**Background**
Small metalwork shops build frames, gates and machine bases one at a time. They need a 3D welding table: a flat steel table with a perforated top and perforated upright sides. The welder pins stops to it, clamps the parts against them, and welds. The maker is a plate fabrication shop selling 300 tables a year.

**Goals**
- A square work face, 1,300 to 1,600 mm a side.
- Carry 2,000 kg spread over the top with no more than 1 mm of sag.
- A 2.5 kN clamp pull at any hole bends the top by no more than 0.25 mm locally.
- A 500 N push at the edge sways the table by no more than 0.5 mm.
- Working height between 800 and 900 mm, set level by one person with hand tools on a floor that falls up to 1 in 50.
- The welder can set out rough lengths and the common angles (30, 45, 60 degrees) on the table itself.

**Constraints**
- It takes standard 16 mm accessories: bores 16.0 to 16.1 mm, pitch 50 ±0.05 mm, outer rows 25 mm from the edges of the top. The four sides carry two rows at the same pitch.
- Locking bolts and clamp posts reach 75 mm behind the plate and swell to 20 mm across. Bolts are sold in grips for 10, 12 and 15 mm plate.
- Under each side, a clear opening at least 1,000 mm wide and 600 mm high for knees and clamps.
- No more than 400 kg. Packs no more than 300 mm high, without the pallet.
- Welding current returns through the table. Spatter and grinding dust fall on it daily, indoors.
- Works cost no more than 1,600 euros.
- The shop handles sheets up to 1,500 x 3,000 mm and has no budget for dies or moulds.

---

**What the hole grid dictates**

The outer rows lie 25 mm from the edges and the pitch is 50 mm, so the side must be a multiple of 50 mm. I take 1,450 mm. With a margin for milling, two such tops come out of one 1,500 x 3,000 mm sheet. That gives 29 x 29 = 841 bores on top.

The simplest table is a thick plate on four legs. For 2,000 kg and 1 mm of sag, with legs about 1,260 mm apart, a corner-supported plate needs about 32 mm. Even in 30 mm plate the top alone weighs about 455 kg after drilling, which is over the limit before it has legs. So the top must be thin, with ribs below it.

The ribs may not block a bore, so they run midway between rows. With 29 rows one row lies on the centre line, which rules out a middle rib, and a symmetrical set has an even number. Two ribs each way leave a bay of 495 mm at best. For a simply supported bay of 10 mm plate, 0.0116 x P x a² / D, with D = 19.2 million Nmm, gives 0.37 mm under a 2.5 kN clamp. Four ribs each way, 125 and 425 mm from the centre, leave 300 mm at most and give 0.14 mm. I take four.

Bolt grips offer 10, 12 or 15 mm plate. The top and sides must be milled after welding, so a finished 10 mm starts as 12 mm sheet and a finished 12 mm starts as 15 mm, a quarter more steel. The cost target settles it at 10 mm. The price is that a customer who owns bolts for 12 mm plate needs new ones.

**A deck that locates itself**

I could weld the frame from bought box section, but every tube would need a jig to hold it between the rows. Laser-cut plates can hold each other. The ribs are S355, 10 mm thick and 100 mm deep, slotted to half depth where they cross: four from below, four from above. A 10 x 50 mm tab at each rib end enters a slot in the apron with 0.4 mm of play a side, which absorbs plate and cutting tolerance. The front and back aprons have a tongue at each end that enters a notch in the side aprons. Windows 40 mm high in the three inner bays take about 1.8 kg out of each rib.

Two rows of bores make the aprons 100 mm deep. The rows lie 35 and 85 mm below the work face.

A laser-cut hole is no fit for a pin, and welding moves the plate. So the deck is welded, stress relieved and blasted first. Then a portal mill faces the top and aprons and drills and reams all 1,073 bores, each with a 17 mm lead-in mouth. It also engraves grid lines, two rules with 10 mm ticks, and a protractor in 5 degree steps. These faces stay bare and oiled, because the current passes through them.

**Legs that leave the corner bores open**

Welded legs would make the pack more than 800 mm high, so the legs unbolt. A leg running up to the top plate would close four bores and crowd the aprons. Instead, a 12 mm corner plate, 155 mm square, lies flush with the aprons' lower edge. Nine top bores end above it, with 88 mm free below the top plate. Its inner edges stop 2 mm short of the next bores.

With 2,000 kg on top and the table's own 319 kg, each leg carries (20,000 + 3,130) / 4 = 5.8 kN. Knee room rules out braces, so the leg joints take all sway. If one foot takes a 500 N push with its screw at the end of its rated travel, the joint sees 500 x 770 mm = 385 Nm. Four M12 screws on a 104 mm square feel about 1.9 kN each from that. Tightened to 70 Nm they clamp with about 70 / (0.2 x 0.012) = 29 kN.

The leg is sawn 80 x 80 x 4 mm tube in S235, between a 140 mm square head plate and an 80 mm end plate, both laser cut. It is welded in a jig and powder coated, with the bolted face and threads left bare.

**Feet for a falling floor**

A fall of 1 in 50 across the diagonal between feet, 1,782 mm, is 36 mm. An M24 x 3 spindle gives 38 mm down and 20 mm up. Its lead angle is 2.5 degrees, so it locks itself and needs no lock nut. Screwed in, the disc meets the nut's collar. Screwed out, a groove appears below the nut where rated travel ends.

The nut stays full for 30 mm past the groove, but about 30 mm after that a plain spindle would come out and drop a corner of a loaded table. So a 32 mm round stop of 10 mm plate, screwed to the spindle's tip, meets the nut 32 mm past the groove. It goes in through a 36 mm vent in the head plate. The corner plate covers that vent, so the feet go in before the legs are screwed on.

A swivelling foot would sit flat on a slope but adds a ball joint to every leg. I weld the disc rigidly to the spindle and give its sole a 40 mm land, with a cone rising 1 mm to the 115 mm rim. That clears a slope of 1 in 38. The cost is bending: on a slope the load stands on the land's edge, 20 mm off axis. At the 20 mm groove, 5,780 x 20 / 785 + 5,780 / 314 gives 166 N/mm². The whole 500 N push on that foot adds 44. That makes 210, and S355 bar of this size yields at 345. But if two opposite feet took the whole load, 2 x 166 + 44 = 376 would be over yield. Before release, the share left after levelling must be worked out, or the spindle made thicker.

The spindle and nut are turned from weldable bar. The nut is tapped after welding, so shrinkage cannot pinch its thread. The disc's three 12 mm holes take floor anchors, and a pin spanner for levelling. Only the twenty M12 x 25 countersunk screws are bought, sixteen for the legs and four for the stops.

**Putting it together**

The top lies face down. The long ribs stand on it, the cross ribs drop over them, then the side aprons and the front and back aprons go on. The seams under the top are stitch welded from inside, from the middle outward, with the stitches between the bores; the rib crossings are welded over their full height. The corner plates follow, groove welded from the open side. After stress relief their leg seats are milled and tapped, and the deck stands on those seats while its top is milled, so the two are parallel. Each foot is screwed into its leg, and its stop is lowered through the vent and tightened with a long 8 mm key while a pin spanner holds the disc. Then the legs are screwed on, and the table is turned over with a hoist.

**Check against the brief**

- Work face: met, 1,450 mm square.
- Sag: about 0.6 mm estimated at 2,000 kg; to be tested. Whether the feet carry this load on a slope stays open until their shares are worked out.
- Clamp pull: 0.14 mm calculated, without allowing for the bores; to be tested.
- Sway: about 0.25 mm estimated at 500 N; to be tested.
- Height: met, 822 to 880 mm over the rated travel.
- Falling floor: met, 58 mm of travel for 36 mm of fall, and the sole clears the slope.
- Levelling by one person: about 21 Nm estimated at worst, or 70 N on a 300 mm spanner; to be tested.
- Setting out: met, with 10 mm ticks and protractor lines at 30, 45 and 60 degrees.
- Bore size and pitch: to be measured on the first decks.
- Two rows in each side: met, 29 bores a row at 50 mm pitch.
- Room for bolts: met, 88 mm deep at the corner plates, and within the bolts' reach at least 13 mm from any bore's axis to the plates beside it.
- Opening below: met, 1,145 mm between discs and 702 mm high under the head plates, with the feet screwed in.
- Mass: met, about 314 kg as drawn and 319 kg as listed.
- Packed height: met, 110 mm of deck plus 140 mm of leg.
- Current return: met, through bare welded steel.
- Spatter and dust: not shown; how spatter sticks to the oiled face and how the bores wear has to be tested.
- Cost: not costed. The 12 mm sheet, self-locating plates, stock tube and rigid feet serve it; stress relief, milling and 1,073 reamed bores must be priced against the 1,600 euros before release.

Some weak spots remain. Over a corner plate, an M16 nut on an apron bolt fits only with a flat down and no washer. The anchor holes lie partly under the leg, so the floor is marked and then drilled with the table moved aside. A foot can still be screwed 32 mm past its groove before the stop holds it; this stays open until a 32 mm sleeve under the stop ends the travel at the groove. A foot only comes out for repair once its leg is off.

design.py (build123d, millimetres) builds the pieces and their assembly, and ends with product, the parts list, where each made piece names the folder of its shop programs. Its other words: bodies: what moves as one, the first standing still; joins: how the copies of a body hold; joints: a tree, each at 0 in the pose drawn; stops: copies that meet at the end of a range; order: each copy with the way it comes from, and how far; show: about six seconds of the product at work; carries: the load of its use; yearly: how many are made in a year; spec: the ratings, loads, sizes and flows of such a product.

FILE: design.py
"""3D welding table, 16 mm hole system: a tab-and-slot steel deck on four bolted legs with screw feet."""
from build123d import *


BORE = 16
BORE_MOUTH = 17  # lead-in chamfer for the pins
PITCH = 50
HOLES = 29
SIDE = HOLES * PITCH
HEIGHT = 860
PLATE = 10
PLAY = 0.4  # on each side of a tab: 0.5 of plate and 0.2 of cut tolerance still go together
EDGE = 0.5  # breaks the milled edges

# Engraving on the top
LINE_W = 1.2
MARK_DEPTH = 0.3
RULE_AT, *LINES = [i * PITCH - SIDE / 2 for i in range(1, HOLES)]  # the first line of the grid is a rule
TICK_STEP = 10
TICK_L = 5
TICKS = [d - SIDE / 2 for d in range(0, SIDE, TICK_STEP) if d % PITCH]
FAN_AT = LINES[0]  # centre of the protractor, in x and y
FAN_R_IN = 50
FAN_R_OUT = 350
FAN_STEP = 5
FAN_ANGLES = range(FAN_STEP, 90, FAN_STEP)

# Aprons and ribs
APRON_H = 100
APRON_ROWS = 2
INSIDE = SIDE - 2 * PLATE
TAB_H = 50
RIB_INNER = 125
RIB_OUTER = 425
RIBS = [-RIB_OUTER, -RIB_INNER, RIB_INNER, RIB_OUTER]
WINDOW_H = 40
WINDOW_POST = 80  # web between two windows

# Corner plate: flush with the aprons' lower edge; pins pass over it, and an M16 nut goes on with a flat down
CORNER = 155  # leaves all but the nine bores over the leg open below
CORNER_T = 12
CORNER_AT = (INSIDE - CORNER) / 2
CORNER_CLIP = 12  # clears the weld between the aprons
CORNER_BEVEL = 8  # groove for the weld to the aprons

# Leg: square tube 80 x 80 x 4, EN 10210
LEG = 80
LEG_WALL = 4
LEG_R = 6
LEG_AT = 630
HEAD = 140
HEAD_R = 10
VENT = 36  # lets the foot's stop through
WELD_BEVEL = 2

# Leg screws: ISO 10642 M12 x 25, class 10.9, flush in the head plate; 70 Nm with thread locker, on milled faces free of paint
SCREW_D, SCREW_L, SCREW_KEY, SCREW_KEY_DEPTH = 12, 25, 8, 4.3
SCREW_HEAD_D = 2.24 * SCREW_D
SCREW_PITCH = 1.75
SCREW_HOLE = 13.5
SCREW_SQUARE = 104

# Foot: M24 x 3 in a round weld nut, turned by a pin spanner in the anchor holes
SPINDLE_D = 24
SPINDLE_PITCH = 3  # self-locking
SPINDLE_L = 120  # fills the nut until 30 beyond the limit groove
SPINDLE_CHAMFER = 2  # the tip is also tapped for the stop's screw
LIFT = 20  # rated travel above the drawn height
LIMIT_D, LIMIT_W = 20, 3  # a groove that comes out of the nut at that travel
SPIGOT_D, SPIGOT_L = 18, 6  # ends inside the disc to take a plug weld
STOP_D = 32  # on the tip, too wide for the nut; held by the same screw as the legs, also at 70 Nm with thread locker
NUT_D, NUT_H = 36, 26
COLLAR_D, COLLAR_T = 45, 4  # under the end plate, so that the leg bears on it and not on the weld
NUT_MOUTH = 26
DISC_D = 115
SOLE_D = 40  # the disc stands and turns on this land, also on a floor that slopes 1.5 degrees
SOLE_RISE = 1  # from the land to the rim
DISC_T = PLATE + SOLE_RISE
ANCHORS = 3
ANCHOR_D = 12  # for M10 floor anchors
ANCHOR_CIRCLE = 95
FOOT_GAP = 42
DROP = FOOT_GAP - COLLAR_T  # travel below the drawn height

# Heights
TOP_Z = HEIGHT - PLATE
APRON_Z = TOP_Z - APRON_H / 2
CORNER_Z = TOP_Z - APRON_H
HEAD_Z = CORNER_Z - PLATE
END_Z = DISC_T + FOOT_GAP
STOP_Z = DISC_T + SPINDLE_L
LEG_Z = END_Z + PLATE
LEG_L = HEAD_Z - LEG_Z

LEG_ON_CORNER = LEG_AT - CORNER_AT
SCREWS = [(x * SCREW_SQUARE / 2, y * SCREW_SQUARE / 2) for x in (-1, 1) for y in (-1, 1)]
CORNER_TAPS = [(LEG_ON_CORNER + x, LEG_ON_CORNER + y) for x, y in SCREWS]


def make_top_plate():
    with BuildPart() as top:
        with BuildSketch():
            Rectangle(SIDE, SIDE)
        extrude(amount=PLATE)
        chamfer(top.edges() - top.edges().group_by(Axis.Z)[0], EDGE)
        with BuildSketch(Plane.XY.offset(PLATE)):
            # rules along the front and the left edge
            with Locations(Pos(0, RULE_AT), Pos(RULE_AT, 0) * Rot(Z=90)):
                Rectangle(SIDE, LINE_W)
            with Locations([(at, RULE_AT + TICK_L / 2) for at in TICKS]):
                SlotCenterToCenter(TICK_L, LINE_W, rotation=90)
            with Locations([(RULE_AT + TICK_L / 2, at) for at in TICKS]):
                SlotCenterToCenter(TICK_L, LINE_W)
            # protractor
            with Locations((FAN_AT, FAN_AT)):
                SlotArc(Edge.make_circle(FAN_R_OUT, start_angle=FAN_ANGLES[0], end_angle=FAN_ANGLES[-1]), LINE_W)
                with PolarLocations((FAN_R_IN + FAN_R_OUT) / 2, len(FAN_ANGLES), FAN_STEP, FAN_STEP * len(FAN_ANGLES)):
                    SlotCenterToCenter(FAN_R_OUT - FAN_R_IN, LINE_W)
        extrude(amount=-MARK_DEPTH, mode=Mode.SUBTRACT)
        # grid lines: 90 degree vees, midway between the holes
        for plane in (Plane.XZ, Plane.YZ):
            with BuildSketch(plane), Locations([(at, PLATE) for at in LINES]):
                RegularPolygon(LINE_W / 2, 4)
            extrude(amount=SIDE / 2, both=True, mode=Mode.SUBTRACT)
        with Locations((0, 0, PLATE)), GridLocations(PITCH, PITCH, HOLES, HOLES):
            CounterSinkHole(BORE / 2, BORE_MOUTH / 2, PLATE, counter_sink_angle=90)
    return top.part


def apron_outline(tongued, length=SIDE):
    """An apron seen from outside, with a tongue or a notch at each end and slots for the rib tabs."""
    with BuildSketch() as outline:
        if tongued:
            Rectangle(INSIDE, APRON_H)
            Rectangle(length, TAB_H)
        else:
            Rectangle(length, APRON_H)
            with GridLocations(INSIDE + 2 * PLATE, 0, 2, 1):
                Rectangle(2 * PLATE, TAB_H + 2 * PLAY, mode=Mode.SUBTRACT)
        with Locations([(at, 0) for at in RIBS]):
            Rectangle(PLATE + 2 * PLAY, TAB_H + 2 * PLAY, mode=Mode.SUBTRACT)
    return outline.sketch


def apron(tongued):
    with BuildPart() as plate:
        extrude(apron_outline(tongued), PLATE)
        rim = plate.edges().group_by(Axis.Z)[-1]
        chamfer(rim.group_by(Axis.Y)[0] + rim.group_by(Axis.X)[0] + rim.group_by(Axis.X)[-1], EDGE)
        with Locations((0, 0, PLATE)), GridLocations(PITCH, PITCH, HOLES, APRON_ROWS):
            CounterSinkHole(BORE / 2, BORE_MOUTH / 2, PLATE, counter_sink_angle=90)
    return plate.part


def make_front_apron():
    return apron(tongued=True)


def make_side_apron():
    return apron(tongued=False)


def rib(slot_side):
    """A web with a tab at each end, halving slots in one edge and windows in the inner bays."""
    with BuildPart() as web:
        with BuildSketch():
            Rectangle(INSIDE, APRON_H)
            Rectangle(SIDE, TAB_H)
            with Locations([(at, slot_side * APRON_H / 2) for at in RIBS]):
                Rectangle(PLATE + 2 * PLAY, APRON_H, mode=Mode.SUBTRACT)
            for left, right in zip(RIBS, RIBS[1:]):
                with Locations(((left + right) / 2, 0)):
                    SlotOverall(right - left - WINDOW_POST, WINDOW_H, mode=Mode.SUBTRACT)
        extrude(amount=PLATE / 2, both=True)
    return web.part


def make_long_rib():
    return rib(slot_side=-1)


def make_cross_rib():
    return rib(slot_side=1)


def corner_outline():
    with BuildSketch() as outline:
        Rectangle(CORNER, CORNER)
        chamfer(outline.vertices().group_by(Axis.X)[-1].sort_by(Axis.Y)[-1], CORNER_CLIP)
        fillet(outline.vertices().group_by(Axis.X)[0].sort_by(Axis.Y)[0], HEAD_R)
    return outline.sketch


def make_corner_plate():
    with BuildPart() as plate:
        extrude(corner_outline(), CORNER_T)
        # weld bevels along the two aprons
        for plane in (Plane.XZ, Plane.YZ):
            with BuildSketch(plane), Locations((CORNER / 2, 0)):
                RegularPolygon(CORNER_BEVEL, 4)
            extrude(amount=CORNER / 2, both=True, mode=Mode.SUBTRACT)
        with Locations(CORNER_TAPS):
            Hole(SCREW_D / 2)
    return plate.part


def make_head_plate():
    with BuildPart() as plate:
        with BuildSketch():
            RectangleRounded(HEAD, HEAD, HEAD_R)
        extrude(amount=PLATE)
        Hole(VENT / 2)
        with Locations(Rot(X=180)), Locations(SCREWS):
            CounterSinkHole(SCREW_HOLE / 2, SCREW_HEAD_D / 2, counter_sink_angle=90)
    return plate.part


def make_leg_tube():
    with BuildPart() as tube:
        with BuildSketch():
            RectangleRounded(LEG, LEG, LEG_R)
            offset(amount=-LEG_WALL, mode=Mode.SUBTRACT)
        extrude(amount=LEG_L)
    return tube.part


def make_end_plate():
    with BuildPart() as plate:
        with BuildSketch():
            RectangleRounded(LEG, LEG, LEG_R)
        extrude(amount=PLATE)
        chamfer(plate.edges().group_by(Axis.Z)[-1], WELD_BEVEL)
        Hole(NUT_D / 2 + PLAY)
    return plate.part


def make_foot_spindle():
    with BuildPart() as spindle:
        with BuildSketch():
            Circle(SPINDLE_D / 2)
        extrude(amount=SPINDLE_L)
        chamfer(spindle.edges().sort_by(Axis.Z)[-1], SPINDLE_CHAMFER)
        with BuildSketch(Plane.XY.offset(DROP + LIFT)):
            Circle(SPINDLE_D / 2)
            Circle(LIMIT_D / 2, mode=Mode.SUBTRACT)
        extrude(amount=-LIMIT_W, mode=Mode.SUBTRACT)
        with BuildSketch():
            Circle(SPIGOT_D / 2)
        extrude(amount=-SPIGOT_L)
        with Locations((0, 0, SPINDLE_L)):
            Hole(SCREW_D / 2, SCREW_L)
    return spindle.part


def make_foot_stop():
    with BuildPart() as stop:
        with BuildSketch():
            Circle(STOP_D / 2)
        extrude(amount=PLATE)
        with Locations((0, 0, PLATE)):
            CounterSinkHole(SCREW_HOLE / 2, SCREW_HEAD_D / 2, PLATE, counter_sink_angle=90)
    return stop.part


def make_foot_disc():
    with BuildPart() as disc:
        with BuildSketch():
            Circle(DISC_D / 2)
        extrude(amount=DISC_T)
        with BuildSketch(Plane.XZ):
            Polygon((SOLE_D / 2, 0), (DISC_D / 2, 0), (DISC_D / 2, SOLE_RISE), align=None)
        revolve(axis=Axis.Z, mode=Mode.SUBTRACT)
        Hole(SPIGOT_D / 2 + PLAY)
        with PolarLocations(ANCHOR_CIRCLE / 2, ANCHORS):
            Hole(ANCHOR_D / 2)
    return disc.part


def make_foot_nut():
    with BuildPart() as nut:
        with BuildSketch():
            Circle(NUT_D / 2)
        extrude(amount=NUT_H)
        with BuildSketch():
            Circle(COLLAR_D / 2)
        extrude(amount=-COLLAR_T)
        with Locations(nut.faces().sort_by(Axis.Z)[0]):
            CounterSinkHole(SPINDLE_D / 2, NUT_MOUTH / 2, counter_sink_angle=90)
    return nut.part


def make_leg_screw():
    with BuildPart() as screw:
        with BuildSketch():
            Circle(SCREW_HEAD_D / 2)
        extrude(amount=-(SCREW_HEAD_D - SCREW_D) / 2, taper=45)
        with BuildSketch():
            Circle(SCREW_D / 2)
        extrude(amount=-SCREW_L)
        with BuildSketch():
            RegularPolygon(SCREW_KEY / 2, 6, major_radius=False)
        extrude(amount=-SCREW_KEY_DEPTH, mode=Mode.SUBTRACT)
    return screw.part


def make_stop_screw():
    return make_leg_screw()


CORNERS = [(1, 1), (-1, 1), (-1, -1), (1, -1)]
LEGS = [(x * LEG_AT, y * LEG_AT) for x, y in CORNERS]
LEG_SCREWS = [(x + dx, y + dy) for x, y in LEGS for dx, dy in SCREWS]

if __name__ == "__main__":
    front_apron, side_apron = make_front_apron(), make_side_apron()
    long_rib, cross_rib, corner_plate = make_long_rib(), make_cross_rib(), make_corner_plate()
    head_plate, leg_tube, end_plate = make_head_plate(), make_leg_tube(), make_end_plate()
    foot_nut, foot_spindle, foot_disc = make_foot_nut(), make_foot_spindle(), make_foot_disc()
    leg_screw, stop_screw, foot_stop = make_leg_screw(), make_stop_screw(), make_foot_stop()
    upright = Rot(X=90)
    assembly = Compound(children=[
        Pos(0, 0, TOP_Z) * make_top_plate(),  # Top plate-1
        *[Pos(0, at, APRON_Z) * upright * long_rib for at in RIBS],  # Long rib
        *[Pos(at, 0, APRON_Z) * Rot(Z=90) * upright * cross_rib for at in RIBS],  # Cross rib
        *[Rot(Z=a) * Pos(0, -INSIDE / 2, APRON_Z) * upright * front_apron for a in (0, 180)],  # Front apron
        *[Rot(Z=a) * Pos(0, -INSIDE / 2, APRON_Z) * upright * side_apron for a in (-90, 90)],  # Side apron
        *[Rot(Z=a) * Pos(CORNER_AT, CORNER_AT, CORNER_Z) * corner_plate for a in range(0, 360, 90)],  # Corner plate
        *[Pos(x, y, HEAD_Z) * head_plate for x, y in LEGS],  # Head plate
        *[Pos(x, y, LEG_Z) * leg_tube for x, y in LEGS],  # Leg tube
        *[Pos(x, y, END_Z) * end_plate for x, y in LEGS],  # End plate
        *[Pos(x, y, END_Z) * foot_nut for x, y in LEGS],  # Foot nut
        *[Pos(x, y, DISC_T) * foot_spindle for x, y in LEGS],  # Foot spindle
        *[Pos(x, y, 0) * foot_disc for x, y in LEGS],  # Foot disc
        *[Pos(x, y, STOP_Z) * foot_stop for x, y in LEGS],  # Foot stop
        *[Pos(x, y, HEAD_Z) * Rot(X=180) * leg_screw for x, y in LEG_SCREWS],  # Leg screw
        *[Pos(x, y, STOP_Z + PLATE) * stop_screw for x, y in LEGS],  # Stop screw
    ])


def copies(piece, count):
    return [f"{piece}-{n}" for n in range(1, count + 1)]


def made(folder, finish, material="structural steel S355"):
    return {"folder": folder, "material": material, "finish": finish}


def foot_thread(male, start, end):
    return {"threads": [{"male": male, "d": SPINDLE_D, "pitch": SPINDLE_PITCH, "from": [0, 0, start], "to": [0, 0, end]}]}


FOUR = range(1, 5)
BELOW, ABOVE = [0, 0, -1], [0, 0, 1]
LONG_RIBS, CROSS_RIBS = copies("Long rib", 4), copies("Cross rib", 4)
FRONT_APRONS, SIDE_APRONS = copies("Front apron", 2), copies("Side apron", 2)
CORNER_WALLS = [(FRONT_APRONS[y > 0], SIDE_APRONS[x > 0]) for x, y in CORNERS]
SCREWED_IN = 360 * DROP / SPINDLE_PITCH  # the disc meets the nut's collar
SCREWED_OUT = 360 * (FOOT_GAP + NUT_H - SPINDLE_L) / SPINDLE_PITCH  # the stop meets the nut
RATED_N = 20000  # 2000 kg, evenly spread
SIDE_PUSH_N = 500

product = {
    "name": "3D welding table 1450 x 1450, 16 mm hole system",
    "yearly": 300,
    "pieces": {
        "Top plate": made("top_plate", "steel"),
        "Front apron": made("front_apron", "steel"),
        "Side apron": made("side_apron", "steel"),
        "Long rib": made("long_rib", "steel"),
        "Cross rib": made("cross_rib", "steel"),
        "Corner plate": made("corner_plate", "steel"),
        "Head plate": made("head_plate", "dark grey paint"),
        "Leg tube": made("leg_tube", "dark grey paint", "mild steel S235"),
        "End plate": made("end_plate", "dark grey paint"),
        # the feet are phosphated, and their threads greased
        "Foot spindle": made("foot_spindle", "dark grey steel") | foot_thread(True, 0, SPINDLE_L),
        "Foot disc": made("foot_disc", "dark grey steel"),
        "Foot stop": made("foot_stop", "dark grey steel"),
        "Foot nut": made("foot_nut", "dark grey paint") | foot_thread(False, -COLLAR_T, NUT_H),  # bare inside the tube
        "Leg screw": {"bought": f"ISO10642 M{SCREW_D}x{SCREW_L}"},
        "Stop screw": {"bought": f"ISO10642 M{SCREW_D}x{SCREW_L}"},
    },
    "bodies": {"table": ["Top plate-1"], **{
        f"foot {n}": [f"Foot spindle-{n}", f"Foot disc-{n}", f"Foot stop-{n}", f"Stop screw-{n}"] for n in FOUR}},
    "joins": [
        # deck: 4 mm MAG fillets from inside, stitched between the bores so that locking bolts stay clear
        *[["Top plate-1", web, "weld"] for web in LONG_RIBS + CROSS_RIBS + FRONT_APRONS + SIDE_APRONS],
        # crossings are welded over their whole height: the welds carry the bending across the halving slots
        *[[a, b, "weld"] for a in LONG_RIBS + FRONT_APRONS for b in CROSS_RIBS + SIDE_APRONS],
        # corner plates: clamped to the aprons once all those seams are done, and groove welded from the open side
        *[[f"Corner plate-{n}", wall, "weld"] for n, walls in zip(FOUR, CORNER_WALLS) for wall in walls],
        # legs: 3 mm MAG all round, in a jig, the nut round its collar; feet: a plug weld from below
        *[[f"{a}-{n}", f"{b}-{n}", "weld"] for n in FOUR for a, b in [
            ("Foot nut", "End plate"), ("End plate", "Leg tube"), ("Head plate", "Leg tube"), ("Foot spindle", "Foot disc")]],
    ],
    # Levelling ends where the limit groove shows; further out, the stop meets the nut before the thread can leave it
    "joints": [
        {"name": f"level {n}", "type": "screw", "on": "table", "moves": f"foot {n}", "at": [x, y, END_Z], "axis": ABOVE,
         "pitch": SPINDLE_PITCH, "range": [SCREWED_OUT, SCREWED_IN]}
        for n, (x, y) in zip(FOUR, LEGS)
    ],
    "stops": [
        *[{"joint": f"level {n}", "at": SCREWED_IN, "between": [f"Foot disc-{n}", f"Foot nut-{n}"]} for n in FOUR],
        *[{"joint": f"level {n}", "at": SCREWED_OUT, "between": [f"Foot stop-{n}", f"Foot nut-{n}"]} for n in FOUR],
    ],
    # The deck lies face down until the legs are on; the feet are screwed into the legs, not pushed.
    # Spindle and disc are listed one by one, but are welded together before they go in
    "order": [
        {"put": ["Top plate-1"]},
        {"put": LONG_RIBS, "from": BELOW, "travel": APRON_H},
        {"put": CROSS_RIBS, "from": BELOW, "travel": 2 * APRON_H},
        *[{"put": [name], "from": [x, 0, 0], "travel": 3 * PLATE} for name, x in zip(SIDE_APRONS, (-1, 1))],
        *[{"put": [name], "from": [0, y, 0], "travel": 3 * PLATE} for name, y in zip(FRONT_APRONS, (-1, 1))],
        {"put": copies("Corner plate", 4), "from": BELOW, "travel": 3 * PLATE},
        *[step for n in FOUR for step in [
            {"group": f"leg {n}", "steps": [
                {"put": [f"End plate-{n}"]},
                {"put": [f"Foot nut-{n}"], "from": BELOW, "travel": 2 * NUT_H},
                {"put": [f"Leg tube-{n}"], "from": ABOVE, "travel": 2 * NUT_H},
                {"put": [f"Head plate-{n}"], "from": ABOVE, "travel": 2 * PLATE},
                {"put": [f"Foot spindle-{n}"], "from": BELOW, "travel": SPINDLE_L},
                {"put": [f"Foot disc-{n}"], "from": BELOW, "travel": 2 * PLATE},
                {"put": [f"Foot stop-{n}"], "from": ABOVE, "travel": LEG_L},
                {"put": [f"Stop screw-{n}"], "from": ABOVE, "travel": LEG_L}]},
            {"put": [f"@leg {n}"], "from": BELOW, "travel": APRON_H}]],
        {"put": copies("Leg screw", 16), "from": BELOW, "travel": APRON_H},
    ],
    "show": [
        {"move": {f"level {n}": SCREWED_IN for n in FOUR}, "seconds": 3},
        {"move": {f"level {n}": 0 for n in FOUR}, "seconds": 3},
    ],
    "carries": [{"on": ["Top plate-1"], "newtons": RATED_N}],
    "spec": {
        "size": [SIDE, SIDE, HEIGHT],
        "grams": 319000,
        "mates": [[name, "weld table 16"] for name in ["Top plate-1"] + FRONT_APRONS + SIDE_APRONS],
        "loads": [{"on": "Side apron-1", "newtons": SIDE_PUSH_N, "way": [1, 0, 0], "at": [-SIDE / 2, 0, APRON_Z]}],
    },
}
